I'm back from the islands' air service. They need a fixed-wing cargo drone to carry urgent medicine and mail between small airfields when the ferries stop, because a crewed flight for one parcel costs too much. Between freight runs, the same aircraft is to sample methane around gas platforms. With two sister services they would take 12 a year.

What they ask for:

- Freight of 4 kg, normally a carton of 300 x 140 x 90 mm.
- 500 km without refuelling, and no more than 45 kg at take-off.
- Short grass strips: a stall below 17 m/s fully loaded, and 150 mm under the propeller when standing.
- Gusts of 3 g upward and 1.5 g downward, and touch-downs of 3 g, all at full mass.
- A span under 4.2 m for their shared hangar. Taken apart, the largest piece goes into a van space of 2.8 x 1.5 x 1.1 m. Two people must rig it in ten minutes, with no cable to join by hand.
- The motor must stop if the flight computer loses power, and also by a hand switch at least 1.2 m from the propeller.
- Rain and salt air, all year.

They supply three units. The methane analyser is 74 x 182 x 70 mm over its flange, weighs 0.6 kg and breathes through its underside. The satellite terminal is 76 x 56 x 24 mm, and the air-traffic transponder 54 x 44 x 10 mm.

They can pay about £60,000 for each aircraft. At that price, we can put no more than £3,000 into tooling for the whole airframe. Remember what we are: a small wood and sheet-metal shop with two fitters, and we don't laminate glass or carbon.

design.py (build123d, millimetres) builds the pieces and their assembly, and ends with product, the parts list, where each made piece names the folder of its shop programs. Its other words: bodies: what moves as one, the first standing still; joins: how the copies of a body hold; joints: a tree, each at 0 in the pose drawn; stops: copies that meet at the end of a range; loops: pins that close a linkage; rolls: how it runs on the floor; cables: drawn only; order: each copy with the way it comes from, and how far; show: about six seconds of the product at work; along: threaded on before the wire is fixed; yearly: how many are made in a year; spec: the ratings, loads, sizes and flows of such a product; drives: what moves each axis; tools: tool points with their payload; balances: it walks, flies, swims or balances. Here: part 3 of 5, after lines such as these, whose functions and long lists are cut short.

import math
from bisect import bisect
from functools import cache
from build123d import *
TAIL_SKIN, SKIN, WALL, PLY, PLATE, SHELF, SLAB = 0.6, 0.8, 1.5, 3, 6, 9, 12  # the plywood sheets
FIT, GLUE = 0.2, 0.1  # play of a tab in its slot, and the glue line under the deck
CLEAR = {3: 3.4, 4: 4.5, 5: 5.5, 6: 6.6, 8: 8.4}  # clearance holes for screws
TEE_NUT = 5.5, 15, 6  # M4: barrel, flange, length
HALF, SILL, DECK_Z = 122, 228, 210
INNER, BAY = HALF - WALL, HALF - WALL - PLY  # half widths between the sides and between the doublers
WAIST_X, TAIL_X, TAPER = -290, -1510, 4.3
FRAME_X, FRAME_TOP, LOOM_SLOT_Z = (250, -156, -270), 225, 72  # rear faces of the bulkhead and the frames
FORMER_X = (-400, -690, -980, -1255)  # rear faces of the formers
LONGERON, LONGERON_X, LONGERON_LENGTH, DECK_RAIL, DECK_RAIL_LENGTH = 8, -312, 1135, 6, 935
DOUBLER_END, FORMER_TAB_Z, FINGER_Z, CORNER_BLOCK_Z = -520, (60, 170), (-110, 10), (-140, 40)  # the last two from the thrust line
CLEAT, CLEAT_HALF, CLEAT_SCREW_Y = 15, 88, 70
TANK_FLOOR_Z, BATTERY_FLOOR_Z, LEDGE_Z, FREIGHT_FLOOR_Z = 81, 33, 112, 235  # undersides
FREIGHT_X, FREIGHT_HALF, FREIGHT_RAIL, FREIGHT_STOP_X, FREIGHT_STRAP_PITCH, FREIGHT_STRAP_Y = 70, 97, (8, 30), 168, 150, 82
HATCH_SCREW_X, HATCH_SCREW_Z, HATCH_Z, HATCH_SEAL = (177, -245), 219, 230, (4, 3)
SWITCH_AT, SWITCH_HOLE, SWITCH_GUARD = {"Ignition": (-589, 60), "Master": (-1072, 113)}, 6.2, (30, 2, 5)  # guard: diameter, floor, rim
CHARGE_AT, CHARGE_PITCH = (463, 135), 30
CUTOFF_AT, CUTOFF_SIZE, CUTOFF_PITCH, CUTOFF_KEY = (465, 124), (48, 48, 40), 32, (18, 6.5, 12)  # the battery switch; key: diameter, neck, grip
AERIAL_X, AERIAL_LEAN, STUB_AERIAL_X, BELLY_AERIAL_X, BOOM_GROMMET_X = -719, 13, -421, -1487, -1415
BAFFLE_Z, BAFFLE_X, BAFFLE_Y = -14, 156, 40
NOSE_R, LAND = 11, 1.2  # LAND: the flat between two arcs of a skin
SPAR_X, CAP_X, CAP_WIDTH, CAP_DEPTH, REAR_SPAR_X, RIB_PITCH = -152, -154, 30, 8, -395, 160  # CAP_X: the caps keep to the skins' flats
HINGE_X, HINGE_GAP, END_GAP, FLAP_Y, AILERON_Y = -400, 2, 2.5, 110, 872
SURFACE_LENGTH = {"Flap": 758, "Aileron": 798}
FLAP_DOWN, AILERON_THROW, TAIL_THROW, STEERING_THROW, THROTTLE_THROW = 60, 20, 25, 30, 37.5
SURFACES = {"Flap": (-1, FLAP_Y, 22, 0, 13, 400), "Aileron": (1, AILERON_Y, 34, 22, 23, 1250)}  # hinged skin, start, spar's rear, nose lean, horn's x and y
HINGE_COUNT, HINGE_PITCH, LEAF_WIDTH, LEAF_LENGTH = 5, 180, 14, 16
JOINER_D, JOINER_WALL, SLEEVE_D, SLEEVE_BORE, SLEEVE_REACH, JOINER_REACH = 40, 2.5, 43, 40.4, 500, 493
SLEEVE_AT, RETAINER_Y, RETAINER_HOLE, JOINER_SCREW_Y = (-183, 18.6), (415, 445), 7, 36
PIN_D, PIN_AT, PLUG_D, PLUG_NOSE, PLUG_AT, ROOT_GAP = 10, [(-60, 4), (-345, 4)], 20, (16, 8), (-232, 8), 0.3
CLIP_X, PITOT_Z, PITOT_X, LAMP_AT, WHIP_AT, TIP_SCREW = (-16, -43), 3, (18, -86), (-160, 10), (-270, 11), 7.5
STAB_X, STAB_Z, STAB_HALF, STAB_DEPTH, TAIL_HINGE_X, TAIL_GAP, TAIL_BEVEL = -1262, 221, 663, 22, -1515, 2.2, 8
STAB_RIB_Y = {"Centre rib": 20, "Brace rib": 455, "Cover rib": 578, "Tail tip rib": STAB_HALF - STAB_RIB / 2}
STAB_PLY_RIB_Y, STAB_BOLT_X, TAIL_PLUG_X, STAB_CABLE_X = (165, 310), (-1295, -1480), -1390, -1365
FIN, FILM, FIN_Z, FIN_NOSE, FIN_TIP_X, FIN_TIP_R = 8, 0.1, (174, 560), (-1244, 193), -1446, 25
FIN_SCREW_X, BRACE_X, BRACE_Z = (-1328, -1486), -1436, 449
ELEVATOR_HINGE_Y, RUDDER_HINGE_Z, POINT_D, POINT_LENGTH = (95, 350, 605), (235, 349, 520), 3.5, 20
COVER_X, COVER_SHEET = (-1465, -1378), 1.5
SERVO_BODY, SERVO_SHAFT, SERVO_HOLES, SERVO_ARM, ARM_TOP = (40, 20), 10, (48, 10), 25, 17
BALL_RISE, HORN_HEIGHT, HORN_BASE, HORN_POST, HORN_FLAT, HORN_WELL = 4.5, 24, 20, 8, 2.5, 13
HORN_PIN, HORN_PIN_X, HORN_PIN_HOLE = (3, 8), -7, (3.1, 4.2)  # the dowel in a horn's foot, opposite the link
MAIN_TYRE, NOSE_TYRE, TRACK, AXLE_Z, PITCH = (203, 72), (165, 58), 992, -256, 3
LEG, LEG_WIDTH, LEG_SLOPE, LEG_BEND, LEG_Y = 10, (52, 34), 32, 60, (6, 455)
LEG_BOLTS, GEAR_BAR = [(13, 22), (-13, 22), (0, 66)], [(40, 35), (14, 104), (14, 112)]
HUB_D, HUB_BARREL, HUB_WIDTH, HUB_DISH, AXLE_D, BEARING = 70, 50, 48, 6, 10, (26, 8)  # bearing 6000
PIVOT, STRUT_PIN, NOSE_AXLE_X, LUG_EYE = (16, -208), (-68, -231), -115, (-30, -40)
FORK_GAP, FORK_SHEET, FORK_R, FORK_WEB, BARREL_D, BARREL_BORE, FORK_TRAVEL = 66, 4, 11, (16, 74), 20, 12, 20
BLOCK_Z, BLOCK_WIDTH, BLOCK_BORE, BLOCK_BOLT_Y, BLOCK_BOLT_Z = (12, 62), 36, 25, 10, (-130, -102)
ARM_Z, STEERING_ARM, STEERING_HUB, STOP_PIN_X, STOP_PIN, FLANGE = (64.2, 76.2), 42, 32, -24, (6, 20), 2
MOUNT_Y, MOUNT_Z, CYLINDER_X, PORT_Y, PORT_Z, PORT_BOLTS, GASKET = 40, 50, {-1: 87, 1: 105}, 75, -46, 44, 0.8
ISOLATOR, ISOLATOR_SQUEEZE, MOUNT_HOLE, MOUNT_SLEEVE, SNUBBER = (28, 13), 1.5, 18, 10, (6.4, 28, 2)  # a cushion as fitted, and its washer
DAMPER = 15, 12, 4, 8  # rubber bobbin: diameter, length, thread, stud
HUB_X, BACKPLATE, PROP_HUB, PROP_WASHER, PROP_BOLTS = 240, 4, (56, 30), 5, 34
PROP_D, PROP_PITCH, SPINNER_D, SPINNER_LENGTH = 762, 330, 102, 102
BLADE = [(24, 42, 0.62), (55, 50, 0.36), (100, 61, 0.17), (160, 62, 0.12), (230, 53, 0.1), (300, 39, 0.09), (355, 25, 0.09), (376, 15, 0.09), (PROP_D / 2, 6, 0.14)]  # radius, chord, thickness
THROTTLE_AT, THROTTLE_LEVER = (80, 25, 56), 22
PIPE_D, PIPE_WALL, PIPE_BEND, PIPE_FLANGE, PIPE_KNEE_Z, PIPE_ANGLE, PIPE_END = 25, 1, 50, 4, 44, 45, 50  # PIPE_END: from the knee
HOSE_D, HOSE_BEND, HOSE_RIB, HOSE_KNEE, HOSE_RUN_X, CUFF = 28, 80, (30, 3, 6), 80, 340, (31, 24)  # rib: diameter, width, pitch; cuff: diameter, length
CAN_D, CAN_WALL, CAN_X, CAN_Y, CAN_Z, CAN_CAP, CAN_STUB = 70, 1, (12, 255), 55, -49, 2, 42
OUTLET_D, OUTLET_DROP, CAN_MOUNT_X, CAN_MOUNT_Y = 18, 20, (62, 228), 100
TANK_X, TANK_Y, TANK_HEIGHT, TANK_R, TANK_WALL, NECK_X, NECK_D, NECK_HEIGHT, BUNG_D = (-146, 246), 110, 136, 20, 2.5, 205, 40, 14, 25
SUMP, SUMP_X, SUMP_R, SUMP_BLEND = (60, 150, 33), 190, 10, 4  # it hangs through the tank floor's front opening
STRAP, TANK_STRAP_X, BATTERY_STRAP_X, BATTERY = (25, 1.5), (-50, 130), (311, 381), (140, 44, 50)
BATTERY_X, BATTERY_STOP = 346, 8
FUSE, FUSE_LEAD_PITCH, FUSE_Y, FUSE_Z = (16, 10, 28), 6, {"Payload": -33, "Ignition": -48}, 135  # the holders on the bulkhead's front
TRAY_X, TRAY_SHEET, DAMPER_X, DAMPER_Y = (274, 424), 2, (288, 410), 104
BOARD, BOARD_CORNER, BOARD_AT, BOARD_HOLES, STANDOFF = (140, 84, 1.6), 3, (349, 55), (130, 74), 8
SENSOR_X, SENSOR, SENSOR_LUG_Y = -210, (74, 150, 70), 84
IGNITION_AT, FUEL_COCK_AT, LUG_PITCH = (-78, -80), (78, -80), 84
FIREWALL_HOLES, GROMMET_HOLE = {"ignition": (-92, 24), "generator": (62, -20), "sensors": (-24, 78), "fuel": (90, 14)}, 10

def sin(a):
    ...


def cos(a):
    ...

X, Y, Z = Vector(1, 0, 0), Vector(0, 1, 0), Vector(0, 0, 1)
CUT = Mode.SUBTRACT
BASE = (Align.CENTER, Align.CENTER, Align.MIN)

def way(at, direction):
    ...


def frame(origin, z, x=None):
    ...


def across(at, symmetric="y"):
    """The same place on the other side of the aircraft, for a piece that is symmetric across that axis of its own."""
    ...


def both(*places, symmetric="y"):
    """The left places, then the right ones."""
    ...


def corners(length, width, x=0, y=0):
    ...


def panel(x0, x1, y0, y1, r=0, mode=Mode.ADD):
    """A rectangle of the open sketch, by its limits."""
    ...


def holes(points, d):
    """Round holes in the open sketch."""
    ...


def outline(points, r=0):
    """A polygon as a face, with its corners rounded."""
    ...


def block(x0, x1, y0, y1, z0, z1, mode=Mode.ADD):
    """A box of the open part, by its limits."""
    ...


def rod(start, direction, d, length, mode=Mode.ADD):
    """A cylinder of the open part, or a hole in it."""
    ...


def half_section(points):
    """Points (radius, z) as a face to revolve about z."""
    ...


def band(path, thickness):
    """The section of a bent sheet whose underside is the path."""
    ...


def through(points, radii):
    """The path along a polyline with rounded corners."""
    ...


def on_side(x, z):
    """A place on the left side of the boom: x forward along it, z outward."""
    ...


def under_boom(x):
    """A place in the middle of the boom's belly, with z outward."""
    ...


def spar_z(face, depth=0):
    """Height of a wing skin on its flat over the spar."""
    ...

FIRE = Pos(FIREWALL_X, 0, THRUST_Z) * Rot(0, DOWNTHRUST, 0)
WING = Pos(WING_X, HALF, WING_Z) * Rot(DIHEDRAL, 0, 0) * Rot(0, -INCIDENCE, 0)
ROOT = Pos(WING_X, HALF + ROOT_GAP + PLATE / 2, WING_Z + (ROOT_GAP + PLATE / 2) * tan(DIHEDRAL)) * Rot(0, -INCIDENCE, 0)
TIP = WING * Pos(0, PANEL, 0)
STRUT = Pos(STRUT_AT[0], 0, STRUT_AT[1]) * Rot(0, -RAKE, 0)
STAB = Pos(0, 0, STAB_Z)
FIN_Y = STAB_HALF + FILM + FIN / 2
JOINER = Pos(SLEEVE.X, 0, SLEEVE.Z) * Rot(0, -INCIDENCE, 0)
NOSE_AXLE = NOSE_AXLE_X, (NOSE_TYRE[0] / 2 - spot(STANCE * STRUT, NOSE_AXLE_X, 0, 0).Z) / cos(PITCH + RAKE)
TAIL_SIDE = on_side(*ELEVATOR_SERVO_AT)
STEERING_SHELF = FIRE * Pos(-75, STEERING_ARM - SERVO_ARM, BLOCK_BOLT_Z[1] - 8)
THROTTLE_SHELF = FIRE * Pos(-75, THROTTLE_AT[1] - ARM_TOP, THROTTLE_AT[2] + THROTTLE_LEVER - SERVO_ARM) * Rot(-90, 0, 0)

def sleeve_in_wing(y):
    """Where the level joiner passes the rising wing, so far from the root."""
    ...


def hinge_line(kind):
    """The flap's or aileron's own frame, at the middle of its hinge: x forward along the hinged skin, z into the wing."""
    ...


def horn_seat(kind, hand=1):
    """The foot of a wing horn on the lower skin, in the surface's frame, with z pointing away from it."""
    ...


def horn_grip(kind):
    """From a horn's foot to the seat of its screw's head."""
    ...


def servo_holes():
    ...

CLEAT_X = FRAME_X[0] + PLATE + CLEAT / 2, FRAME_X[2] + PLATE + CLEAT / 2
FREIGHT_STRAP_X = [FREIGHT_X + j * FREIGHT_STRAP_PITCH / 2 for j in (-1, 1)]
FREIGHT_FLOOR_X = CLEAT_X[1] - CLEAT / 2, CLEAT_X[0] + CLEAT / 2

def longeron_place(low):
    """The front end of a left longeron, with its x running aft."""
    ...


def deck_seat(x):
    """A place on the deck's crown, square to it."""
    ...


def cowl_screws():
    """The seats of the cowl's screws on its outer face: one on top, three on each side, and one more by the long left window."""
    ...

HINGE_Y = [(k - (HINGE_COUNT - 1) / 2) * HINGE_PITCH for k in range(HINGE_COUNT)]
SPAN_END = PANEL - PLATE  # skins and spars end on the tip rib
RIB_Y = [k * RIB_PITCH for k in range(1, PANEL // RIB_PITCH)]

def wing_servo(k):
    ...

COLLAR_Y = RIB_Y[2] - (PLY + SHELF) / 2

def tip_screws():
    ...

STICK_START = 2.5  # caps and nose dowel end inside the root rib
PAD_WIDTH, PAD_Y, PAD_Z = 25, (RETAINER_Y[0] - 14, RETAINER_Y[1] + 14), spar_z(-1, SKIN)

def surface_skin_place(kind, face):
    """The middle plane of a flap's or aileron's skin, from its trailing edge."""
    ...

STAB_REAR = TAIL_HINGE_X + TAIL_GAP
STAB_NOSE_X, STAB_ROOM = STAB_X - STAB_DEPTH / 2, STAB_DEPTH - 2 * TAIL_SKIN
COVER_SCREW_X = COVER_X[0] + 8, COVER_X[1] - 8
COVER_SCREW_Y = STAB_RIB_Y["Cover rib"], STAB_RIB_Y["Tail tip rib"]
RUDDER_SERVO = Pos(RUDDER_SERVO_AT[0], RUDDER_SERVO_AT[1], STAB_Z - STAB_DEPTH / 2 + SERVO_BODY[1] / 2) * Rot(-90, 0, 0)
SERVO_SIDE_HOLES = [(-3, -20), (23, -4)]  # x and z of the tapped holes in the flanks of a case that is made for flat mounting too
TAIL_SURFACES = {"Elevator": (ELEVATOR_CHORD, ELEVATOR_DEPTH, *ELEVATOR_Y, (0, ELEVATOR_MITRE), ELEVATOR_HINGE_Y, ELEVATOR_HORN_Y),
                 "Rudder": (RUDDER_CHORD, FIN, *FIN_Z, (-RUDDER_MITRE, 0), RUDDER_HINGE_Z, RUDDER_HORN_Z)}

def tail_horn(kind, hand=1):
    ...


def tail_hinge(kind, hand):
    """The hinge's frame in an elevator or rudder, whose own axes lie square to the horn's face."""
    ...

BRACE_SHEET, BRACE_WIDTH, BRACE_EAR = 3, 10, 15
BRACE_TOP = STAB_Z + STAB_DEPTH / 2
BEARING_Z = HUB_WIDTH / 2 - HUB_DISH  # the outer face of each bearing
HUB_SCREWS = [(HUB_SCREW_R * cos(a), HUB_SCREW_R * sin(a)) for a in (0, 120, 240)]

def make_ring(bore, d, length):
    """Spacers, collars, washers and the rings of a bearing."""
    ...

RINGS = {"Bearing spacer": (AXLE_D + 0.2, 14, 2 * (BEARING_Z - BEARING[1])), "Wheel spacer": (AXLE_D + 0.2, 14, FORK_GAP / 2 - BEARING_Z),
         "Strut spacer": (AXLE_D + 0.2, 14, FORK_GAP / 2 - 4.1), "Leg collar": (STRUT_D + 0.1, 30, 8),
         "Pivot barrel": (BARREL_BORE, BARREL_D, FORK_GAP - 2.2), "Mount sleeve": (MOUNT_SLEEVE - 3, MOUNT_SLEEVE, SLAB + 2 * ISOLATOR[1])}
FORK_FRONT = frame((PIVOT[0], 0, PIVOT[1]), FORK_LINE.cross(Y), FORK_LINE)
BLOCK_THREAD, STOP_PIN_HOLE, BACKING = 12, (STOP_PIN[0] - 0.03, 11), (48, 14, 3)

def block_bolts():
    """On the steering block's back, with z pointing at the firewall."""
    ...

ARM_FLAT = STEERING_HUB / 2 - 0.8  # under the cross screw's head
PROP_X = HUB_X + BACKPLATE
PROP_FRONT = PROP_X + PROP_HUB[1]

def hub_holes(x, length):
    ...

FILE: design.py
def blade_section(r, chord, thickness):
    """Right-handed: the upright blade's leading edge lies toward -y."""
    angle = min(math.degrees(math.atan(PROP_PITCH / (2 * math.pi * r))), 30)
    at = Plane((PROP_X + PROP_HUB[1] / 2, 0, r), x_dir=(sin(angle), -cos(angle), 0), z_dir=Z)
    shape = [(-0.55, 0.02), (-0.2, 0.42), (0.15, 0.56), (0.39, 0.33), (0.45, 0), (0.38, -0.28), (0.1, -0.42), (-0.25, -0.3), (-0.55, -0.06)]
    edge = Edge.make_spline([at.from_local_coords((u * chord, v * chord * thickness)) for u, v in shape], parameters=list(range(len(shape))))
    return Wire([edge, Edge.make_line(edge @ 1, edge @ 0)])


def make_propeller():
    blade = Solid.make_loft([blade_section(*row) for row in BLADE])
    with BuildPart() as propeller:
        rod((PROP_X, 0, 0), X, *PROP_HUB)
        add([blade, blade.rotate(Axis.X, 180)])
        rod((PROP_X, 0, 0), -X, SPINNER_D + 2, 10, CUT)
        rod((PROP_FRONT, 0, 0), X, PROP_HUB[0] + 2, 10, CUT)
        hub_holes(PROP_X, PROP_HUB[1])
    return propeller.part


def make_hub_disc(x, d, thickness):
    with BuildPart() as disc:
        rod((x, 0, 0), X, d, thickness)
        hub_holes(x, thickness)
    return disc.part


SPINNER_SEAT = PROP_X + SPINNER_LENGTH - 10


def make_spinner():
    r, tip = SPINNER_D / 2, PROP_X + SPINNER_LENGTH
    with BuildPart() as cone:
        with BuildSketch():
            with BuildLine():
                outer = Spline((PROP_X, r), (PROP_X + 35, r - 7), (PROP_X + 70, r - 24), (tip, 5))
                inner = Spline((PROP_X, r - 1.3), (PROP_X + 35, r - 8.4), (PROP_X + 70, r - 25.6), (SPINNER_SEAT - 5, r - 36))
                Line(outer @ 0, inner @ 0)
                Polyline(outer @ 1, (tip, 4.5), (SPINNER_SEAT, 4.5), (SPINNER_SEAT, 2.6), (SPINNER_SEAT - 5, 2.6), inner @ 1)
            make_face()
        revolve(axis=Axis.X)
        with BuildSketch():
            add(outline([(PROP_X - 8, -17), (PROP_X + 22, -31), (PROP_FRONT + 3, -26), (PROP_FRONT + 1, 0), (PROP_X + 14, 31), (PROP_X - 8, 31)], 4))
        slot = extrude(amount=r + 1, mode=Mode.PRIVATE)
        add([slot, slot.rotate(Axis.X, 180)], mode=CUT)
    return cone.part


def make_isolator():
    """One of two cushions that a through-bolt squeezes onto the firewall, as it is before that. They work in compression, and the engine stays captive if they fail."""
    with BuildPart() as cushion:
        rod((0, 0, 0), Z, ISOLATOR[0], ISOLATOR[1] + ISOLATOR_SQUEEZE)
        rod((0, 0, 0), -Z, MOUNT_HOLE, SLAB / 2 - FIT)
        rod((0, 0, -SLAB), Z, MOUNT_SLEEVE, 3 * SLAB, CUT)
    return cushion.part


def make_bobbin(d, length, thread, stud):
    """A rubber mount: a stud on one end, tapped at the other."""
    with BuildPart() as bobbin:
        rod((0, 0, 0), Z, d, length)
        rod((0, 0, 0), -Z, thread, stud)
        rod((0, 0, length), -Z, thread, thread + 3, CUT)
    return bobbin.part


PIPE_WAY = Vector(-sin(PIPE_ANGLE), 0, -cos(PIPE_ANGLE))


def port(hand):
    """On the gasket under a cylinder, with z pointing down the pipe."""
    return FIRE * Pos(CYLINDER_X[hand], hand * PORT_Y, PORT_Z - GASKET) * Rot(180, 0, 0)


def header_corners(hand):
    start, down = port(hand).position, way(port(hand), Z)
    knee = start + down * ((PIPE_KNEE_Z - start.Z) / down.Z)
    return [start, knee, knee + PIPE_WAY * PIPE_END]


def hose_corners(hand):
    """From the mouth that is pushed over the header to the one on the silencer's stub."""
    _, knee, end = header_corners(hand)
    return [end - PIPE_WAY * CUFF[1], knee + PIPE_WAY * HOSE_KNEE, *(Vector(x, hand * CAN_Y, CAN_Z) for x in (HOSE_RUN_X, CAN_X[1] + CAN_STUB - CUFF[1]))]


def hose_ends(hand):
    """Its two mouths, with z into the hose and x down."""
    points = hose_corners(hand)
    return frame(points[0], PIPE_WAY, Y.cross(PIPE_WAY) * -1), frame(points[-1], X, -Z)


def swept_tube(points, bend, d, wall):
    with BuildPart() as tube:
        with BuildLine() as centre:
            FilletPolyline(*points, radius=bend)
        with BuildSketch(Plane(points[0], z_dir=points[1] - points[0])):
            Circle(d / 2)
            Circle(d / 2 - wall, mode=CUT)
        sweep(path=centre.wire())
    return tube.part


def make_header(hand):
    return swept_tube(header_corners(hand), PIPE_BEND, PIPE_D, PIPE_WALL)


def make_exhaust_hose(hand):  # its corrugations are drawn on the outside only
    """Lets the engine rock on its mounts while the silencer stays on the belly."""
    bore, (rib, width, pitch) = PIPE_D - 0.04, HOSE_RIB
    with BuildPart() as hose:
        with BuildLine() as centre:
            FilletPolyline(*hose_corners(hand), radius=HOSE_BEND)
        path = centre.wire()
        with BuildSketch(Plane(hose_ends(hand)[0])):
            Circle(HOSE_D / 2)
            Circle(bore / 2, mode=CUT)
        sweep(path=path)
        count = int((path.length - 2 * CUFF[1]) / pitch) - 1
        places = [0.5 + (k - (count - 1) / 2) * pitch / path.length for k in range(count)]
        add([frame(path @ u - path % u * (width / 2), path % u) * make_ring(bore + 1, rib, width) for u in places])
        add([at * make_ring(bore + 1, *CUFF) for at in hose_ends(hand)])
    return hose.part


def make_port_plate(bore, thickness):
    """The header's flange, and its gasket."""
    with BuildPart() as flange:
        with BuildSketch():
            RectangleRounded(34, PORT_BOLTS + 14, 10)
            holes([(0, 0)], bore)
            holes([(0, j * PORT_BOLTS / 2) for j in (1, -1)], CLEAR[5])
        extrude(amount=thickness)
    return flange.part


CAN_LENGTH, CAN_BORE = CAN_X[1] - CAN_X[0], CAN_D - 2 * CAN_WALL
CAN_NOSE_OUTSIDE = [(CAN_BORE / 2 - 0.05, -3), (CAN_BORE / 2 - 0.05, 0), (CAN_D / 2, 0), (CAN_D / 2, 2), (PIPE_D / 2, 12), (PIPE_D / 2, CAN_STUB - 1), (PIPE_D / 2 - 0.5, CAN_STUB)]
CAN_NOSE_INSIDE = [(PIPE_D / 2 - 1.5, CAN_STUB), (PIPE_D / 2 - 1.5, 10), (CAN_BORE / 2 - 2, 0.5), (CAN_BORE / 2 - 2, -3)]
OUTLET_STUB, OUTLET_INSIDE = 24, 90


def make_silencer_nose():
    with BuildPart() as nose:
        revolve(half_section(CAN_NOSE_OUTSIDE + CAN_NOSE_INSIDE), Axis.Z)
    return nose.part


def make_silencer_disc(baffle):
    """The end plate with the outlet, or the pierced baffle inside."""
    with BuildPart() as disc:
        with BuildSketch():
            Circle(CAN_BORE / 2 - (0.5 if baffle else 0.05))
            holes([(OUTLET_DROP, 0)], OUTLET_D + 0.1)
            if baffle:
                with PolarLocations(22, 6, start_angle=67.5, angular_range=270):
                    Circle(5, mode=CUT)
        extrude(amount=CAN_CAP)
    return disc.part


def make_silencer_lug():
    with BuildPart() as lug:
        with BuildSketch():
            panel(-10, 10, CAN_Y - CAN_MOUNT_Y - 8, 9, 4)
            holes([(0, 0)], CLEAR[4])
        extrude(amount=-CAN_CAP)
    return lug.part


OUTLET_CORNERS = [Vector(0, 0, 0), Vector(-68, 0, 0), Vector(-146, 0, -126)]


def make_outlet_hose():
    return swept_tube(OUTLET_CORNERS, 55, OUTLET_D + 4, 2.3)


def make_hose_clip(d):
    with BuildPart() as clip:
        rod((0, 0, 0), Z, d + 2, 7)
        block(d / 2, d / 2 + 9, -4, 4, 0, 7)
        rod((0, 0, 0), Z, d, 7, CUT)
    return clip.part


# ---------------------------------------------------------------- fuel and electrics

TANK_Z = TANK_FLOOR_Z + PLATE
NECK_Z = TANK_Z + TANK_HEIGHT + NECK_HEIGHT
PICKUP, CLUNK, CLUNK_Y = 30, (20, 12, 12), -50
SUMP_Z = TANK_Z - SUMP[2]


def tank_body(wall=0):
    """The last fuel runs into the sump in level flight and in a descent, and the sump keeps the clunk covered through a climb."""
    with BuildPart() as body:
        block(TANK_X[0] + wall, TANK_X[1] - wall, wall - TANK_Y, TANK_Y - wall, TANK_Z + wall, TANK_Z + TANK_HEIGHT - wall)
        fillet(body.edges(), TANK_R - wall)
        rod((NECK_X, 0, TANK_Z + TANK_HEIGHT - 10), Z, NECK_D - 2 * wall, NECK_HEIGHT + 10 - wall)
        foot, rim = (g[0] for g in body.edges().filter_by(GeomType.CIRCLE).filter_by(lambda e: e.is_closed).group_by(Axis.Z))
        fillet([foot], 2 + wall)
        fillet(body.edges().group_by(Axis.Z)[-1], 4 - wall)
        with Locations((SUMP_X, 0, SUMP_Z + wall)):
            Box(SUMP[0] - 2 * wall, SUMP[1] - 2 * wall, SUMP[2], align=BASE)
        fillet(body.edges().filter_by_position(Axis.Z, SUMP_Z - 1, TANK_Z - 1), SUMP_R - wall)
        floor = body.faces().filter_by(Plane.XY).sort_by(Axis.Z)[1]
        fillet(floor.inner_wires()[0].edges(), SUMP_BLEND + wall)
    return body.part


def make_fuel_tank():
    with BuildPart() as tank:
        add(tank_body())
        add(tank_body(TANK_WALL), mode=CUT)
        rod((NECK_X, 0, NECK_Z), -Z, BUNG_D, 6, CUT)
    return tank.part


def make_tank_bung():
    with BuildPart() as bung:
        rod((0, 0, 0), Z, BUNG_D + 7, 6)
        rod((0, 0, 0), -Z, BUNG_D + 0.8, 10)
        rod((-7, 0, 6), Z, 5.5, 2.4)  # the screw that expands it in the neck
        for x, y, low in ((0, -6, PICKUP), (0, 6, 11)):  # pickup and vent
            rod((x, y, -low), Z, 5, low + 16)
            rod((x, y, -low), Z, 3.4, low + 16, CUT)
    return bung.part


def make_clunk():
    """The weighted filter on the pickup hose, which lies in the sump."""
    with BuildPart() as clunk:
        Box(*CLUNK, align=BASE)
        fillet(clunk.edges().filter_by(Axis.X), 4)
    return clunk.part


def make_grommet(wall):
    bore, groove, rim = 3, GROMMET_HOLE / 2, GROMMET_HOLE / 2 + 1
    with BuildPart() as grommet:
        revolve(half_section([(bore, -1.5), (rim, -1.5), (rim, 0), (groove, 0), (groove, wall), (groove + 0.4, wall), (groove - 0.5, wall + 2), (bore, wall + 2)]), Axis.Z)
    return grommet.part


def make_strap(half, low, high, r):
    """A closed band round something that stands on a floor."""
    with BuildPart() as strap:
        with BuildSketch(Plane.YZ):
            for t, mode in ((STRAP[1], Mode.ADD), (0, CUT)):
                panel(-half - t, half + t, low - t, high - r, mode=mode)
                panel(-half - t, half + t, high - 2 * r - t - 1, high + t, r + t, mode)
        extrude(amount=STRAP[0] / 2, both=True)
    return strap.part


def make_box(length, width, height, r=3):
    with BuildPart() as box:
        Box(length, width, height, align=BASE)
        fillet(box.edges().filter_by(Axis.Z), r)
    return box.part


def make_lugged_unit(width, length, height, r):
    """A case with a lug at each end, for the firewall."""
    with BuildPart() as unit:
        Box(width, length, height, align=BASE)
        fillet(unit.edges().filter_by(Axis.Y), r)
        with BuildSketch():
            SlotCenterToCenter(LUG_PITCH, 14, rotation=90)
            holes([(0, j * LUG_PITCH / 2) for j in (1, -1)], 3.2)
        extrude(amount=2)
    return unit.part


FUEL_COCK = 40, 68, 20, 6


def make_fuel_cock():
    """Shuts the feed off. The tank is filled through its coupling, and its bulb draws petrol up to the carburettor; all are reached through the cowl's chin."""
    high = FUEL_COCK[2]
    with BuildPart() as cock:
        add(make_lugged_unit(*FUEL_COCK))
        with Locations((0, 4, high)):
            Sphere(11)
        rod((-8, -22, high), Z, 12, 14)
        rod((-8, -22, high + 4), Z, 6, 10, CUT)
        block(7, 11, -31, -13, high, high + 8)
    return cock.part


CHARGE_SOCKET = 24, 44, 18


def make_charge_socket():
    """Its mouth faces up, under the hatch."""
    with BuildPart() as socket:
        add(make_box(*CHARGE_SOCKET, 2))
        block(-9, 9, CHARGE_SOCKET[1] / 2 - 4, CHARGE_SOCKET[1], 3, CHARGE_SOCKET[2] - 3, CUT)
        for j in (1, -1):
            rod((0, j * CHARGE_PITCH / 2, 0), Z, 3, 8, CUT)
    return socket.part


def make_battery_switch():
    """Its key stands out through the right side, and comes out only when both flight batteries are cut."""
    d, neck, grip = CUTOFF_KEY
    with BuildPart() as switch:
        add(make_box(*CUTOFF_SIZE))
        rod((0, 0, 0), -Z, d, neck)
        block(-8, 8, -2.5, 2.5, -neck - grip, 1 - neck)
        for j in (1, -1):
            rod((0, j * CUTOFF_PITCH / 2, 0), Z, 3, 8, CUT)
    return switch.part


SENSOR_FLANGE = 4


def make_methane_sensor():
    with BuildPart() as sensor:
        Box(*SENSOR, align=BASE)
        fillet(sensor.edges().filter_by(Axis.Z), 6)
        with BuildSketch():
            RectangleRounded(SENSOR[0], 2 * SENSOR_LUG_Y + 14, 6)
            holes(corners(60, 2 * SENSOR_LUG_Y), 3.2)
        extrude(amount=SENSOR_FLANGE)
        rod((0, 0, 0), -Z, 20, SLAB + WALL)
        for j in (1, -1):  # its pump draws in by the front port and blows out by the rear one
            rod((j * 5, 0, -SLAB - WALL), Z, 6, 25, CUT)
    return sensor.part


def make_tray():
    with BuildPart() as tray:
        with BuildSketch():
            panel(*TRAY_X, -BAY + 3, BAY - 3, 6)
            holes([(x, j * DAMPER_Y) for x in DAMPER_X for j in (1, -1)], CLEAR[4])
            holes(corners(*BOARD_HOLES, *BOARD_AT), 3.2)
        extrude(amount=TRAY_SHEET)
    return tray.part


def make_power_board():
    with BuildPart() as board:
        with BuildSketch():
            RectangleRounded(*BOARD[:2], BOARD_CORNER)
            holes(corners(*BOARD_HOLES), 3.2)
        extrude(amount=BOARD[2])
    return board.part


def make_standoff():
    with BuildPart() as standoff:
        with BuildSketch():
            RegularPolygon(2.75, 6, major_radius=False)
            Circle(1.5, mode=CUT)
        extrude(amount=STANDOFF)
    return standoff.part


def make_connector(length, flange, plug):
    """A plug or socket that mates as the wing or tail goes on, from its shell's face inward. The plug's nose enters the socket, keyed by a flat."""
    (d, reach), play = PLUG_NOSE, 0 if plug else 0.3
    with BuildSketch() as key:
        Circle(d / 2 + play)
        panel(d / 2 - 1.5 + play, d, -d, d, mode=CUT)
    with BuildPart() as connector:
        rod((0, 0, 0), Z, PLUG_D, length)
        rod((0, 0, flange), Z, PLUG_D + 4, 2)
        if plug:
            extrude(key.sketch, amount=-reach)
            chamfer(connector.edges().group_by(Axis.Z)[0], 1)
        else:
            extrude(key.sketch, amount=reach + play, mode=CUT)
    return connector.part


SWITCH_DEPTH = 15


def make_toggle_switch():
    with BuildPart() as switch:
        block(-6.5, 6.5, -4, 4, -10, 0)
        rod((0, 0, 0), Z, 6, 8.9)
        rod((0, 0, 8), Z, 3, 11.3)
        block(-5, 5, -0.4, 0.4, -SWITCH_DEPTH, -10)
    return switch.part


def make_switch_guard():
    d, floor, rim = SWITCH_GUARD
    with BuildPart() as guard:
        revolve(half_section([(SWITCH_HOLE / 2, 0), (d / 2, 0), (d / 2 - 1.5, rim), (d / 2 - 4, rim), (d / 2 - 6, floor), (SWITCH_HOLE / 2, floor)]), Axis.Z)
    return guard.part

def make_aerial(length, d, lean, base=11):
    with BuildPart() as aerial:
        rod((0, 0, -9), Z, 6, 9)
        rod((0, 0, 0), Z, base, 3)
        rod((0, 0, 2), (-sin(lean), 0, cos(lean)), d + 2, length / 4)
        rod((0, 0, 2), (-sin(lean), 0, cos(lean)), d, length)
    return aerial.part


# ---------------------------------------------------------------- wing tip: y points outboard from the tip rib

PITOT_Y, PITOT_D, WHIP_Y, BRACKET_SHEET = 4, 4, 14, 1.5
BRACKET_PATH = through([(16, 0), (-4, 0), (-4, WHIP_Y + 10)], [2 * BRACKET_SHEET])
BRACKET_HALF = 17


def make_pitot_tube():
    front, rear = PITOT_X
    return swept_tube([Vector(front, PITOT_Y, 0), Vector(rear, PITOT_Y, 0), Vector(rear, -PLATE - 8, 0)], 5, PITOT_D, 0.8)


def make_pitot_clip():
    with BuildPart() as clip:
        with BuildSketch(Plane.YZ):
            panel(0, 2, -11, 11)
            panel(0, PITOT_Y + 4, -4, 4, 1.5)
            holes([(PITOT_Y, 0)], PITOT_D + 0.1)
        extrude(amount=4, both=True)
        for j in (1, -1):
            rod((0, 0, j * TIP_SCREW), Y, 2.5, 2, CUT)
    return clip.part


def make_tip_lamp():
    with BuildPart() as lamp:
        with BuildSketch(Plane.XZ):
            panel(-56, 24, -7, 7, 5)
            holes([(-50, 0), (18, 0)], 2.5)
        extrude(amount=-2)
        with BuildSketch(Plane.XZ):
            RectangleRounded(24, 48, 8)
        extrude(amount=-16)
        rod((-28, 0, 0), Y, 30, 7)
        with Locations((-28, 11, 0)):
            Sphere(10)
    return lamp.part


def make_aerial_bracket():
    with BuildPart() as bracket:
        extrude(band(BRACKET_PATH, -BRACKET_SHEET), amount=BRACKET_HALF, both=True)
        rod((-5, WHIP_Y, 0), X, 10.2, 4, CUT)
        for j in (1, -1):
            rod((8, 0, j * 12), Y, 2.5, 2, CUT)
    return bracket.part


def make_whip_aerial():
    with BuildPart() as whip:
        revolve(half_section([(0, -30), (4, -30), (4, -12), (5, -12), (5, 0), (7, 0), (7, 14), (5.5, 14), (5.5, 24), (7, 24), (7, 38), (5, 40), (5, 52),
                              (3, 60), (2.5, 155), (4.5, 157), (4.5, 165), (0, 167)]), Axis.Z)
    return whip.part


# ---------------------------------------------------------------- servos, links and hinges

def make_servo():
    length, width = SERVO_BODY
    with BuildPart() as case:
        block(-SERVO_SHAFT, length - SERVO_SHAFT, -width / 2, width / 2, -27, 9)
        fillet(case.edges().filter_by(Axis.Z), 2)
        with BuildSketch():
            with Locations((SERVO_SHAFT, 0)):
                RectangleRounded(54, width - 1, 2)
            holes(servo_holes(), 3.4)
        extrude(amount=2.5)
        rod((0, 0, 9), Z, 15, 2.5)
        rod((0, 0, 11.5), -Z, 6.1, 8, CUT)
        rod((0, 0, 6.1), -Z, 12.1, 3.2, CUT)
        for x, z in SERVO_SIDE_HOLES:
            for j in (1, -1):
                rod((x, j * width / 2, z), Y * -j, 3, 5.5, CUT)
    return case.part


def make_servo_arm(saver=False):
    """The output shaft with its arm, which points along y; a saver's spring lets the arm give way to a blow."""
    with BuildPart() as arm:
        with BuildSketch(Plane.XY.offset(ARM_TOP)):
            Circle(6)
            SlotCenterPoint((0, SERVO_ARM / 2), (0, SERVO_ARM), 8)
            holes([(0, SERVO_ARM)], 3)
        extrude(amount=-4)
        rod((0, 0, 4), Z, 6, 10)
        rod((0, 0, 3), Z, 12, 3)
        if saver:
            rod((0, 0, ARM_TOP - 5), Z, 18, 11)
    return arm.part


EYE_THREAD = 8, 22


def make_link_ball():
    with BuildPart() as ball:
        Sphere(3.5)
        rod((0, 0, -BALL_RISE), Z, 4.6, 8)
        rod((0, 0, -BALL_RISE), Z, 3.1, 8, CUT)
    return ball.part


def make_link_eye():
    with BuildPart() as eye:
        Cylinder(5.5, 3.4)
        block(0, 9, -2.5, 2.5, -1.7, 1.7)
        rod((EYE_THREAD[0] - 1, 0, 0), X, 6, EYE_THREAD[1] - EYE_THREAD[0] + 1)
        Sphere(3.54, mode=CUT)
        rod((EYE_THREAD[0], 0, 0), X, 3, 15, CUT)
    return eye.part


def make_hinge_leaf(fixed):
    """Half of a pinned hinge about y: the fixed half has the outer knuckles and the pin."""
    with BuildPart() as leaf:
        block(1.9, LEAF_LENGTH, -LEAF_WIDTH / 2, LEAF_WIDTH / 2, -SKIN / 2, SKIN / 2)
        for y0, y1 in ((-LEAF_WIDTH / 2, -3.1), (3.1, LEAF_WIDTH / 2)) if fixed else ((-3, 3),):
            rod((0, y0, 0), Y, 3.4, y1 - y0)
            block(0, 2, y0, y1, -SKIN / 2, SKIN / 2)
        rod((0, -4, 0), Y, 1.5 if fixed else 1.6, 8, Mode.ADD if fixed else CUT)
    return leaf.part


def make_hinge_point(fixed):
    """Half of a hinge point about z: the fixed half has the fork and the pin."""
    with BuildPart() as point:
        rod((TAIL_GAP, 0, 0), X, POINT_D, POINT_LENGTH - TAIL_GAP)
        for z0, z1 in ((-1.7, -0.7), (0.7, 1.7)) if fixed else ((-0.6, 0.6),):
            rod((0, 0, z0), Z, 3.6, z1 - z0)
            block(0, TAIL_GAP, -1, 1, z0, z1)
        rod((0, 0, -1), Z, 1.2 if fixed else 1.3, 2, Mode.ADD if fixed else CUT)
    return point.part


# ---------------------------------------------------------------- fasteners: the origin is where the head bears, the shank points to -z

HEADS = {"ISO4762": {3: (5.5, 3), 4: (7, 4), 5: (8.5, 5), 6: (10, 6)}, "ISO7380": {3: (5.7, 1.65), 4: (7.6, 2.2), 5: (9.5, 2.75), 6: (10.5, 3.3)},
         "TAPPING": {2.2: (4.2, 1.8), 2.9: (5.5, 2.4), 3.5: (6.6, 2.9)}}
LOCK_NUTS, WASHERS = {3: (5.5, 4), 5: (8, 6), 8: (13, 9.2)}, {8: (8.4, 16, 1.6)}
LARGE_WASHERS = {4: (4.3, 12, 1), 5: (5.3, 15, 1.2)}  # ISO 7093, on wood


def make_screw(name):
    standard, size = name.split()
    d, length = (float(v) for v in size.lstrip("M").split("x"))
    head, high = HEADS[standard][d]
    top = {"ISO4762": [(head / 2, 0.9 * high), (0.45 * head, high)], "ISO7380": [(head / 2, 0.2 * high), (0.42 * head, 0.6 * high), (0.24 * head, high)],
           "TAPPING": [(head / 2, 0.58 * high), (0.33 * head, high)]}[standard]
    tip = [(0.1 * d, -length), (d / 2, 0.8 * d - length)] if standard == "TAPPING" else [(0.38 * d, -length), (d / 2, 0.12 * d - length)]
    with BuildPart() as screw:
        revolve(half_section([(0, -length), *tip, (d / 2, 0), (head / 2, 0), *top, (0, high)]), Axis.Z)
        with BuildSketch(Plane.XY.offset(high)):
            if standard == "TAPPING":
                Rectangle(0.55 * head, 0.14 * head)
                Rectangle(0.14 * head, 0.55 * head)
            else:
                RegularPolygon((0.4 if standard == "ISO4762" else 0.31) * d, 6, major_radius=False)
        extrude(amount=-0.55 * high, mode=CUT)
    return screw.part


def make_nut(d, flats, high, lock=True):
    with BuildPart() as nut:
        with BuildSketch():
            RegularPolygon(flats / 2, 6, major_radius=False)
        extrude(amount=0.74 * high if lock else high)
        rod((0, 0, 0), Z, 0.9 * flats, high)
        rod((0, 0, 0), Z, d, high, CUT)
    return nut.part


def make_tee_nut():  # without its prongs
    d, (barrel, flange, length) = 4, TEE_NUT
    with BuildPart() as nut:
        revolve(half_section([(d / 2, 1.2), (flange / 2, 1.2), (flange / 2, 0), (barrel / 2 + 0.02, 0), (barrel / 2 + 0.02, -length), (d / 2, -length)]), Axis.Z)
    return nut.part


def make_pin(d, length):
    with BuildPart() as pin:
        Cylinder(d / 2, length, align=BASE)
        chamfer(pin.edges().filter_by(GeomType.CIRCLE), 0.12 * d)
    return pin.part


def make_pushrod(length, body=None):
    """Threaded all along, or only at the ends of a thicker body."""
    with BuildPart() as pushrod:
        Cylinder(1.5, length, align=(Align.CENTER, Align.CENTER, Align.MAX))
        if body:
            d, end = body
            rod((0, 0, -end), -Z, d, length - 2 * end)
    return pushrod.part


# ---------------------------------------------------------------- where each copy stands; of a pair, the left copies come first

UP, DOWN = Rot(0, 0, 0), Rot(180, 0, 0)
OUTBOARD, INBOARD, FORWARD, AFT = Rot(-90, 0, 0), Rot(90, 0, 0), Rot(0, 90, 0), Rot(0, -90, 0)  # where a copy's own z points
HERE = Location()


def lift(at, height):
    return at * Pos(0, 0, height)


def pair(left_name, right_name, at):
    return {left_name: [at], right_name: [across(at)]}


FLAP = WING * hinge_line("Flap") * Rot(0, -FLAP_DOWN, 0)
AILERON = WING * hinge_line("Aileron")
ELEVATOR = frame((TAIL_HINGE_X, 0, STAB_Z), Y, X)
ELEVATOR_FILM = lift(tail_horn("Elevator"), FILM / 2)
RUDDER = Pos(TAIL_HINGE_X, FIN_Y, 0)
FIN_PLACE = Pos(0, FIN_Y, 0) * Rot(90, 0, 0)
SURFACE = {"Flap": FLAP, "Aileron": AILERON}
HORNS = {"Flap": FLAP * horn_seat("Flap"), "Aileron": AILERON * horn_seat("Aileron"),
         "Elevator": ELEVATOR * tail_horn("Elevator", -1), "Rudder": RUDDER * tail_horn("Rudder") * Rot(0, 0, 180)}
THROTTLE = FIRE * Pos(*THROTTLE_AT) * OUTBOARD * Rot(0, 0, 180)
MAIN_WHEEL = Pos(0, TRACK / 2, AXLE_Z) * OUTBOARD
NOSE_WHEEL = STRUT * Pos(NOSE_AXLE[0], 0, NOSE_AXLE[1]) * OUTBOARD
WHEELS = [*both(MAIN_WHEEL), NOSE_WHEEL * DOWN]
FORK_PINS = [STRUT * Pos(x, 0, z) * OUTBOARD for x, z in (PIVOT, STRUT_PIN, NOSE_AXLE)]
CAN = Pos(CAN_X[0], CAN_Y, CAN_Z) * FORWARD
OUTLET = Pos(CAN_X[0] - 3, CAN_Y, CAN_Z - OUTLET_DROP)
TRAY_Z = LEDGE_Z + PLATE + DAMPER[1]
ON_TRAY, ON_FLOOR = TRAY_Z + TRAY_SHEET, FREIGHT_FLOOR_Z + PLY
BOARD_PLACE = Pos(*BOARD_AT, ON_TRAY + STANDOFF)
IGNITION, COCK = (FIRE * frame((0, *at), X, Y) for at in (IGNITION_AT, FUEL_COCK_AT))
SENSOR_PLACE = Pos(SENSOR_X, 0, WALL + SLAB)
WHIP = TIP * Pos(WHIP_AT[0] - 4, WHIP_Y, WHIP_AT[1]) * AFT
ROOT_PLUG = ROOT * Pos(PLUG_AT[0], -PLATE / 2, PLUG_AT[1])
COVER = Pos(0, 0, STAB_Z - (STAB_DEPTH + COVER_SHEET) / 2)

# Each linkage: its servo, the servo arm's angle, and the driven ball with z along its screw
horn_ball = lambda kind: HORNS[kind] * Pos(HORN_FLAT + BALL_RISE, 0, HORN_HEIGHT) * FORWARD
LINKAGES = {"Flap": (WING * wing_servo(0), 35, horn_ball("Flap")),
            "Aileron": (WING * wing_servo(1), 0, horn_ball("Aileron")),
            "Elevator": (TAIL_SIDE, 180, horn_ball("Elevator")),
            "Rudder": (RUDDER_SERVO, 0, horn_ball("Rudder")),
            "Throttle": (THROTTLE_SHELF, 180, THROTTLE * Pos(0, THROTTLE_LEVER, BALL_RISE)),
            "Steering": (STEERING_SHELF, 0, STRUT * Pos(0, STEERING_ARM, ARM_Z[1] + BALL_RISE))}
PAIRED = ["Flap", "Aileron", "Elevator", "Rudder"]
SERVO_AXES = [*(f"{side} {kind.lower()}" for side in ("left", "right") for kind in PAIRED), "throttle", "steering"]


def link_places(kind):
    """Servo, arm, the two balls, the two eyes, the rod and the rod's length."""
    servo, angle, driven = LINKAGES[kind]
    arm = servo * Rot(0, 0, angle)
    balls = arm * Pos(0, SERVO_ARM, ARM_TOP + BALL_RISE), driven
    run = balls[1].position - balls[0].position
    along = run.normalized()
    eyes = [frame(b.position, way(b, Z) - along * way(b, Z).dot(along), along * j) for b, j in zip(balls, (1, -1))]
    length = 5 * round((run.length - 24) / 5)
    return servo, arm, *balls, *eyes, frame(balls[0].position + along * (run.length - length) / 2, -along), length


LINKS = {kind: link_places(kind) for kind in LINKAGES}


def each_servo(item, symmetric="y"):
    return [*both(*(LINKS[kind][item] for kind in PAIRED), symmetric=symmetric), LINKS["Throttle"][item], LINKS["Steering"][item]]


SERVOS, ARMS = each_servo(0), each_servo(1, "x")
SERVO_KINDS = {"Servo": [1, 2, 3, 5, 6, 7, 8], "Flap servo": [0, 4], "Steering servo": [9]}  # which of the axes each drives
ARM_NAMES = {"Servo": "Servo arm", "Flap servo": "Flap servo arm", "Steering servo": "Servo saver"}
HORN_WELLS = {kind: lift(at, -horn_grip(kind)) * DOWN for kind, at in HORNS.items()}
HINGE_PLACES = [(WING * hinge_line(kind) * Pos(0, y, 0), SURFACE[kind] * Pos(0, y, 0) * Rot(0, 0, 180)) for kind in SURFACES for y in HINGE_Y]
POINT_PLACES = [*(lift(ELEVATOR, y) for y in ELEVATOR_HINGE_Y), *(lift(RUDDER, z) for z in RUDDER_HINGE_Z)]
LEG_SCREWS = [Pos(x, y, 0) for x, y in LEG_BOLTS]
STAB_SCREWS = both(*(Pos(x, STAB_RIB_Y["Centre rib"], 0) for x in STAB_BOLT_X))
CAN_MOUNTS = both(*(Pos(x, CAN_MOUNT_Y, 0) for x in CAN_MOUNT_X))
TRAY_MOUNTS = both(*(Pos(x, DAMPER_Y, LEDGE_Z) for x in DAMPER_X))
HATCH_SCREWS = both(*(Pos(x, HALF, HATCH_SCREW_Z) * OUTBOARD for x in HATCH_SCREW_X))
ENGINE_MOUNTS = [FIRE * Pos(x, y, z) * turn for x, turn in ((0, FORWARD), (-SLAB, AFT)) for y, z in corners(2 * MOUNT_Y, 2 * MOUNT_Z)]  # on both faces of the firewall
RETAINERS = both(*(WING * Pos(sleeve_in_wing(y).X, y, spar_z(-1)) * DOWN for y in RETAINER_Y))
AXLE_SEATS = both(lift(MAIN_WHEEL, BEARING_Z), Pos(0, LEG_Y[1] - LEG, AXLE_Z) * INBOARD)
BEARINGS = [lift(at * turn, BEARING_Z - BEARING[1]) for at in WHEELS for turn in (UP, DOWN)]
DECK = Pos(0, 0, DECK_Z + GLUE)
DECK_SEATS = [DECK * deck_seat(x) for x in (AERIAL_X, STUB_AERIAL_X)]
SWITCHES = {name: on_side(*at) for name, at in SWITCH_AT.items()}
BELLY_SEAT = under_boom(BELLY_AERIAL_X)
CHARGE = Pos(CHARGE_AT[0], BAY, CHARGE_AT[1]) * INBOARD
CUTOFF = Pos(CUTOFF_AT[0], -BAY, CUTOFF_AT[1]) * OUTBOARD  # on the right, so its z points into the fuselage
FUSES = {use: Pos(FRAME_X[0] + PLATE + FUSE[0] / 2, y, FUSE_Z) for use, y in FUSE_Y.items()}
CROSSWISE = Rot(0, 0, 90)  # a stick that lies across the fuselage
TAB_IN = HALF - BAY + 0.3  # from the fuselage's side to a hatch tab

AT = {
    # Fuselage
    "Left side": [HERE], "Right side": [HERE], "Left doubler": [HERE], "Right doubler": [HERE], "Belly": [HERE], "Firewall": [FIRE], "Cowl ring": [FIRE],
    "Corner block": both(FIRE * Pos(-SLAB - CLEAT / 2, BAY - CLEAT / 2, CORNER_BLOCK_Z[0]) * AFT),
    "Bulkhead": [Pos(FRAME_X[0], 0, 0)], "Frame": [Pos(x, 0, 0) for x in FRAME_X[1:]], **{f"Former {n}": [Pos(x, 0, 0)] for n, x in zip("ABCD", FORMER_X)},
    "Tail post": [Pos(TAIL_X, 0, 0)], "Tail seat": [Pos(0, 0, DECK_Z)], "Longeron": both(longeron_place(False), longeron_place(True)),
    "Deck rail": both(Pos(Vector(sin(TAPER), -cos(TAPER), 0) * (1.5 * GLUE - (LONGERON - DECK_RAIL) / 2) + Z * (LONGERON + DECK_RAIL) / 2) * longeron_place(False)),
    "Gear plate": both(Pos(0, 0, WALL + SLAB / 2), symmetric="z"), "Gear bar": [Pos(0, 0, WALL + SLAB)], "Gear cheek": both(Pos(0, BAY - SLAB / 2, WALL + SLAB)),
    "Silencer plate": both(Pos(0, 0, WALL + PLATE / 2), symmetric="z"), "Sensor plate": [Pos(SENSOR_X, 0, WALL)], "Heat shield": [HERE],
    "Tank floor": [Pos(0, 0, TANK_FLOOR_Z)], "Battery floor": [Pos(0, 0, BATTERY_FLOOR_Z)], "Tray ledge": both(Pos(0, 0, LEDGE_Z + PLATE / 2), symmetric="z"),
    "Cleat": [Pos(x, 0, FREIGHT_FLOOR_Z) for x in CLEAT_X], "Freight floor": [Pos(0, 0, FREIGHT_FLOOR_Z)],
    "Freight rail": both(Pos(FREIGHT_FLOOR_X[0], FREIGHT_HALF - FREIGHT_RAIL[0] / 2, ON_FLOOR + FREIGHT_RAIL[1] / 2)),
    "Freight stop": [Pos(FREIGHT_STOP_X + FREIGHT_RAIL[0] / 2, FREIGHT_RAIL[0] - FREIGHT_HALF, ON_FLOOR + FREIGHT_RAIL[1] / 2) * CROSSWISE],
    "Battery stop": [Pos(BATTERY_X + j * (BATTERY[0] + BATTERY_STOP + 1) / 2, -2 * BATTERY[1], BATTERY_FLOOR_Z + PLY + BATTERY_STOP / 2) * CROSSWISE for j in (1, -1)],
    "Floor screw": [Pos(x, j * CLEAT_SCREW_Y, ON_FLOOR) for x in CLEAT_X for j in (1, -1)], "Freight strap": [Pos(x, 0, 0) for x in FREIGHT_STRAP_X],
    "Servo shelf": [STEERING_SHELF, THROTTLE_SHELF], "Servo pad": both(lift(TAIL_SIDE, -WALL)),
    "Fuselage sleeve": [JOINER], "Joiner": [JOINER], "Joiner cap": both(JOINER * Pos(0, HALF + JOINER_REACH, 0) * OUTBOARD), "Joiner screw": [JOINER * Pos(-SLEEVE_D / 2, JOINER_SCREW_Y, 0) * AFT],
    "T-nut": [*(lift(at, WALL + PLATE) for at in CAN_MOUNTS), *(at * DOWN for at in TRAY_MOUNTS), *(lift(at, DECK_Z - PLATE) * DOWN for at in STAB_SCREWS),
              *(lift(at, -TAB_IN - PLATE) * DOWN for at in HATCH_SCREWS)],
    # Covers
    "Rear deck": [DECK], "Tail fairing": [Pos(0, 0, DECK_Z)], "Hatch": [Pos(0, 0, HATCH_Z)], "Hatch frame": [Pos(0, 0, HATCH_Z)],
    "Hatch tab": [Pos(at.position - way(at, Z) * (TAB_IN + PLATE / 2)) * INBOARD for at in HATCH_SCREWS], "Hatch screw": HATCH_SCREWS,
    "Hatch seal": [Pos(0, y, 0) for y in (HALF, HATCH_SEAL[0] - HALF)], "Front seal": [FIRE], "Seam seal": [DECK],
    "Cowl": [FIRE], "Baffle": both(FIRE * Pos(0, 0, BAFFLE_Z), symmetric="z"), "Cowl screw": [FIRE * at for at in cowl_screws()],
    # Wings
    **pair("Left upper skin", "Right upper skin", WING), **pair("Left lower skin", "Right lower skin", WING),
    "Root rib": both(ROOT), "Tip rib": both(TIP * Pos(0, -PLATE / 2, 0)), "Rib": both(*(WING * Pos(0, y, 0) for y in RIB_Y[3:])),
    **{f"Sleeve rib {n}": both(WING * Pos(0, y, 0)) for n, y in zip("ABC", RIB_Y)}, "Sleeve collar": both(WING * Pos(0, COLLAR_Y, 0)),
    "Stub rib": both(WING * Pos(0, FLAP_Y - END_GAP - PLATE / 2 - FIT, 0), WING * Pos(0, AILERON_Y + SURFACE_LENGTH["Aileron"] + END_GAP + PLATE / 2 + FIT, 0)),
    "Spar web": both(WING * Pos(SPAR_X, 0, 0), symmetric="x"), "Rear spar": both(WING * Pos(REAR_SPAR_X, 0, 0), symmetric="x"),
    "Spar cap": both(*(WING * Pos(CAP_X, (STICK_START + SPAN_END) / 2, spar_z(face, SKIN + CAP_DEPTH / 2)) for face in (1, -1))),
    "Leading edge": both(WING * Pos(-NOSE_R, (STICK_START + SPAN_END) / 2, 0)),
    "Servo plate": both(*(WING * wing_servo(k) * Pos(0, 0, -PLATE / 2) * turn for k, turn in enumerate((UP, DOWN))), symmetric="z"),
    "Retainer pad": both(WING * Pos(sleeve_in_wing(sum(RETAINER_Y) / 2).X, 0, PAD_Z), symmetric="x"),
    "Retaining washer": RETAINERS, "Retaining screw": [lift(at, LARGE_WASHERS[5][2]) for at in RETAINERS],
    "Wing sleeve": both(JOINER, symmetric="x"),
    "Incidence pin": both(*(ROOT * Pos(x, -PLATE / 2, z) * OUTBOARD for x, z in PIN_AT)),
    "Wing plug": both(ROOT_PLUG * OUTBOARD), "Wing socket": both(ROOT_PLUG * Pos(0, -ROOT_GAP, 0) * INBOARD),
    **{f"{kind} {part}": both(SURFACE[kind]) for kind in SURFACES for part in ("spar", "core")},
    **{f"{kind} {name} skin": both(SURFACE[kind] * surface_skin_place(kind, face), symmetric="z") for kind in SURFACES for name, face in (("upper", 1), ("lower", -1))},
    "Hinge fixed leaf": both(*(at for at, _ in HINGE_PLACES)), "Hinge moving leaf": both(*(at for _, at in HINGE_PLACES)),
    "Pitot tube": both(TIP * Pos(0, 0, PITOT_Z), symmetric="z"), "Pitot clip": both(*(TIP * Pos(x, 0, PITOT_Z) for x in CLIP_X), symmetric="z"),
    "Tip lamp": both(TIP * Pos(LAMP_AT[0], 0, LAMP_AT[1]), symmetric="z"), "Aerial bracket": both(TIP * Pos(WHIP_AT[0], 0, WHIP_AT[1]), symmetric="z"),
    "Whip aerial": both(WHIP), "Aerial nut": both(lift(WHIP, -BRACKET_SHEET) * DOWN),
    "Tip screw": both(*(TIP * Pos(x, 2 if k < 6 else BRACKET_SHEET, z) * OUTBOARD for k, (x, z) in enumerate(tip_screws()))),
    # Tail
    "Tailplane skin": [STAB], "Tailplane spar": [STAB * Pos(STAB_REAR, 0, 0)], **{name: both(STAB * Pos(0, y, 0)) for name, y in STAB_RIB_Y.items()},
    "Tail rib": both(*(STAB * Pos(0, y, 0) for y in STAB_PLY_RIB_Y)), "Front spar": [STAB * Pos(STAB_NOSE_X, 0, 0)],
    "Tail plug": [Pos(TAIL_PLUG_X, 0, DECK_Z)], "Tail socket": [Pos(TAIL_PLUG_X, 0, DECK_Z) * DOWN],
    "Tail washer": [lift(at, BRACE_TOP) for at in STAB_SCREWS], "Tail screw": [lift(at, BRACE_TOP + LARGE_WASHERS[4][2]) for at in STAB_SCREWS],
    **pair("Left elevator", "Right elevator", ELEVATOR * tail_hinge("Elevator", -1).inverse()), **pair("Left rudder", "Right rudder", RUDDER * tail_hinge("Rudder", 1).inverse()),
    "Elevator film": both(ELEVATOR * ELEVATOR_FILM, ELEVATOR * across(ELEVATOR_FILM, "z"), symmetric="z"),
    "Fin": both(FIN_PLACE, symmetric="z"), "Fin film": both(*(lift(FIN_PLACE, j * (FIN + FILM) / 2) for j in (1, -1)), symmetric="z"),
    "Fin screw": both(*(Pos(x, FIN_Y + FIN / 2 + FILM, STAB_Z) * OUTBOARD for x in FIN_SCREW_X)),
    "Fin brace": both(Pos(BRACE_X, 0, 0), symmetric="x"), "Brace screw": both(Pos(BRACE_X, FIN_Y + FIN / 2 + FILM, BRACE_Z) * OUTBOARD),
    "Brace nut": both(Pos(BRACE_X, STAB_HALF - BRACE_SHEET, BRACE_Z) * INBOARD), "Brace foot screw": both(Pos(BRACE_X, STAB_RIB_Y["Brace rib"], BRACE_TOP + BRACE_SHEET)),
    "Hinge point fork": both(*POINT_PLACES), "Hinge point tongue": both(*(at * Rot(0, 0, 180) for at in POINT_PLACES)),
    "Servo cover": both(COVER, symmetric="z"),
    "Cover screw": both(*(COVER * Pos(x, y, -COVER_SHEET / 2) * DOWN for x in COVER_SCREW_X for y in COVER_SCREW_Y)),
    "Rudder servo screw": both(*(RUDDER_SERVO * Pos(x, SERVO_BODY[1] / 2 + COVER_SHEET, z) * OUTBOARD for x, z in SERVO_SIDE_HOLES)),
    # Servos and links
    **{name: [SERVOS[k] for k in axes] for name, axes in SERVO_KINDS.items()}, **{ARM_NAMES[name]: [ARMS[k] for k in axes] for name, axes in SERVO_KINDS.items()},
    "Link ball": each_servo(2) + each_servo(3), "Link eye": each_servo(4) + each_servo(5),
    "Link screw": [lift(at, 3.5) for at in each_servo(2) + each_servo(3)],
    "Servo screw": [at * Pos(x, y, 2.5) for axis, at in zip(SERVO_AXES, SERVOS) if "rudder" not in axis for x, y in servo_holes()],
    **{f"{kind} pushrod": both(LINKS[kind][6]) if kind in PAIRED else [LINKS[kind][6]] for kind in LINKS},
    "Horn": both(*HORNS.values()), "Horn washer": both(*HORN_WELLS.values()), "Horn pin": both(*(at * Pos(HORN_PIN_X, 0, -HORN_PIN[1] / 2) for at in HORNS.values())),
    "Wing horn screw": both(*(lift(HORN_WELLS[kind], LARGE_WASHERS[4][2]) for kind in SURFACES)),
    **{f"{kind} horn screw": both(lift(HORN_WELLS[kind], LARGE_WASHERS[4][2])) for kind in TAIL_SURFACES},
    # Landing gear
    "Main leg": both(HERE, symmetric="x"), "Leg screw": both(*(lift(at, -LEG) * DOWN for at in LEG_SCREWS)),
    "Main axle": both(Pos(0, LEG_Y[1], AXLE_Z) * OUTBOARD), "Axle washer": AXLE_SEATS, "Axle nut": [lift(at, WASHERS[8][2]) for at in AXLE_SEATS],
    "Outer hub": WHEELS, "Inner hub": [at * DOWN for at in WHEELS], "Hub screw": [at * DOWN * Pos(x, y, BEARING_Z) for at in WHEELS for x, y in HUB_SCREWS],
    "Main tyre": WHEELS[:2], "Nose tyre": WHEELS[2:], "Bearing inner ring": BEARINGS, "Bearing outer ring": BEARINGS,
    "Bearing spacer": [lift(at, BEARING[1] - BEARING_Z) for at in WHEELS],
    "Wheel spacer": both(lift(NOSE_WHEEL, BEARING_Z)), "Strut spacer": both(lift(FORK_PINS[1], 4.1)),
    "Steering block": [STRUT], "Stop pin": [STRUT * Pos(STOP_PIN_X, 0, BLOCK_Z[1] - STOP_PIN_HOLE[1])],
    "Backing strip": [FIRE * Pos(-SLAB, 0, z) * AFT for z in BLOCK_BOLT_Z], "Block screw": [lift(STRUT * at, SLAB + BACKING[2]) for at in block_bolts()],
    "Steering bush": [lift(STRUT, BLOCK_Z[1]), lift(STRUT, BLOCK_Z[0]) * DOWN],
    "Nose leg": [STRUT], "Leg collar": [lift(STRUT, BLOCK_Z[0] - FLANGE) * DOWN], "Strut lug": [STRUT], "Steering arm": [STRUT],
    "Arm screw": [STRUT * Pos(0, -ARM_FLAT, sum(ARM_Z) / 2) * INBOARD],
    "Pivot barrel": [lift(FORK_PINS[0], -RINGS["Pivot barrel"][2] / 2)], "Pivot bush": both(lift(FORK_PINS[0], RINGS["Pivot barrel"][2] / 2)),
    "Fork side": both(STRUT * Pos(0, (FORK_GAP + FORK_SHEET) / 2, 0)), "Fork web": [lift(STRUT * FORK_FRONT, FORK_R)], "Fork pin": FORK_PINS,
    "Fork screw": both(*(lift(at, FORK_GAP / 2 + FORK_SHEET) for at in FORK_PINS)),
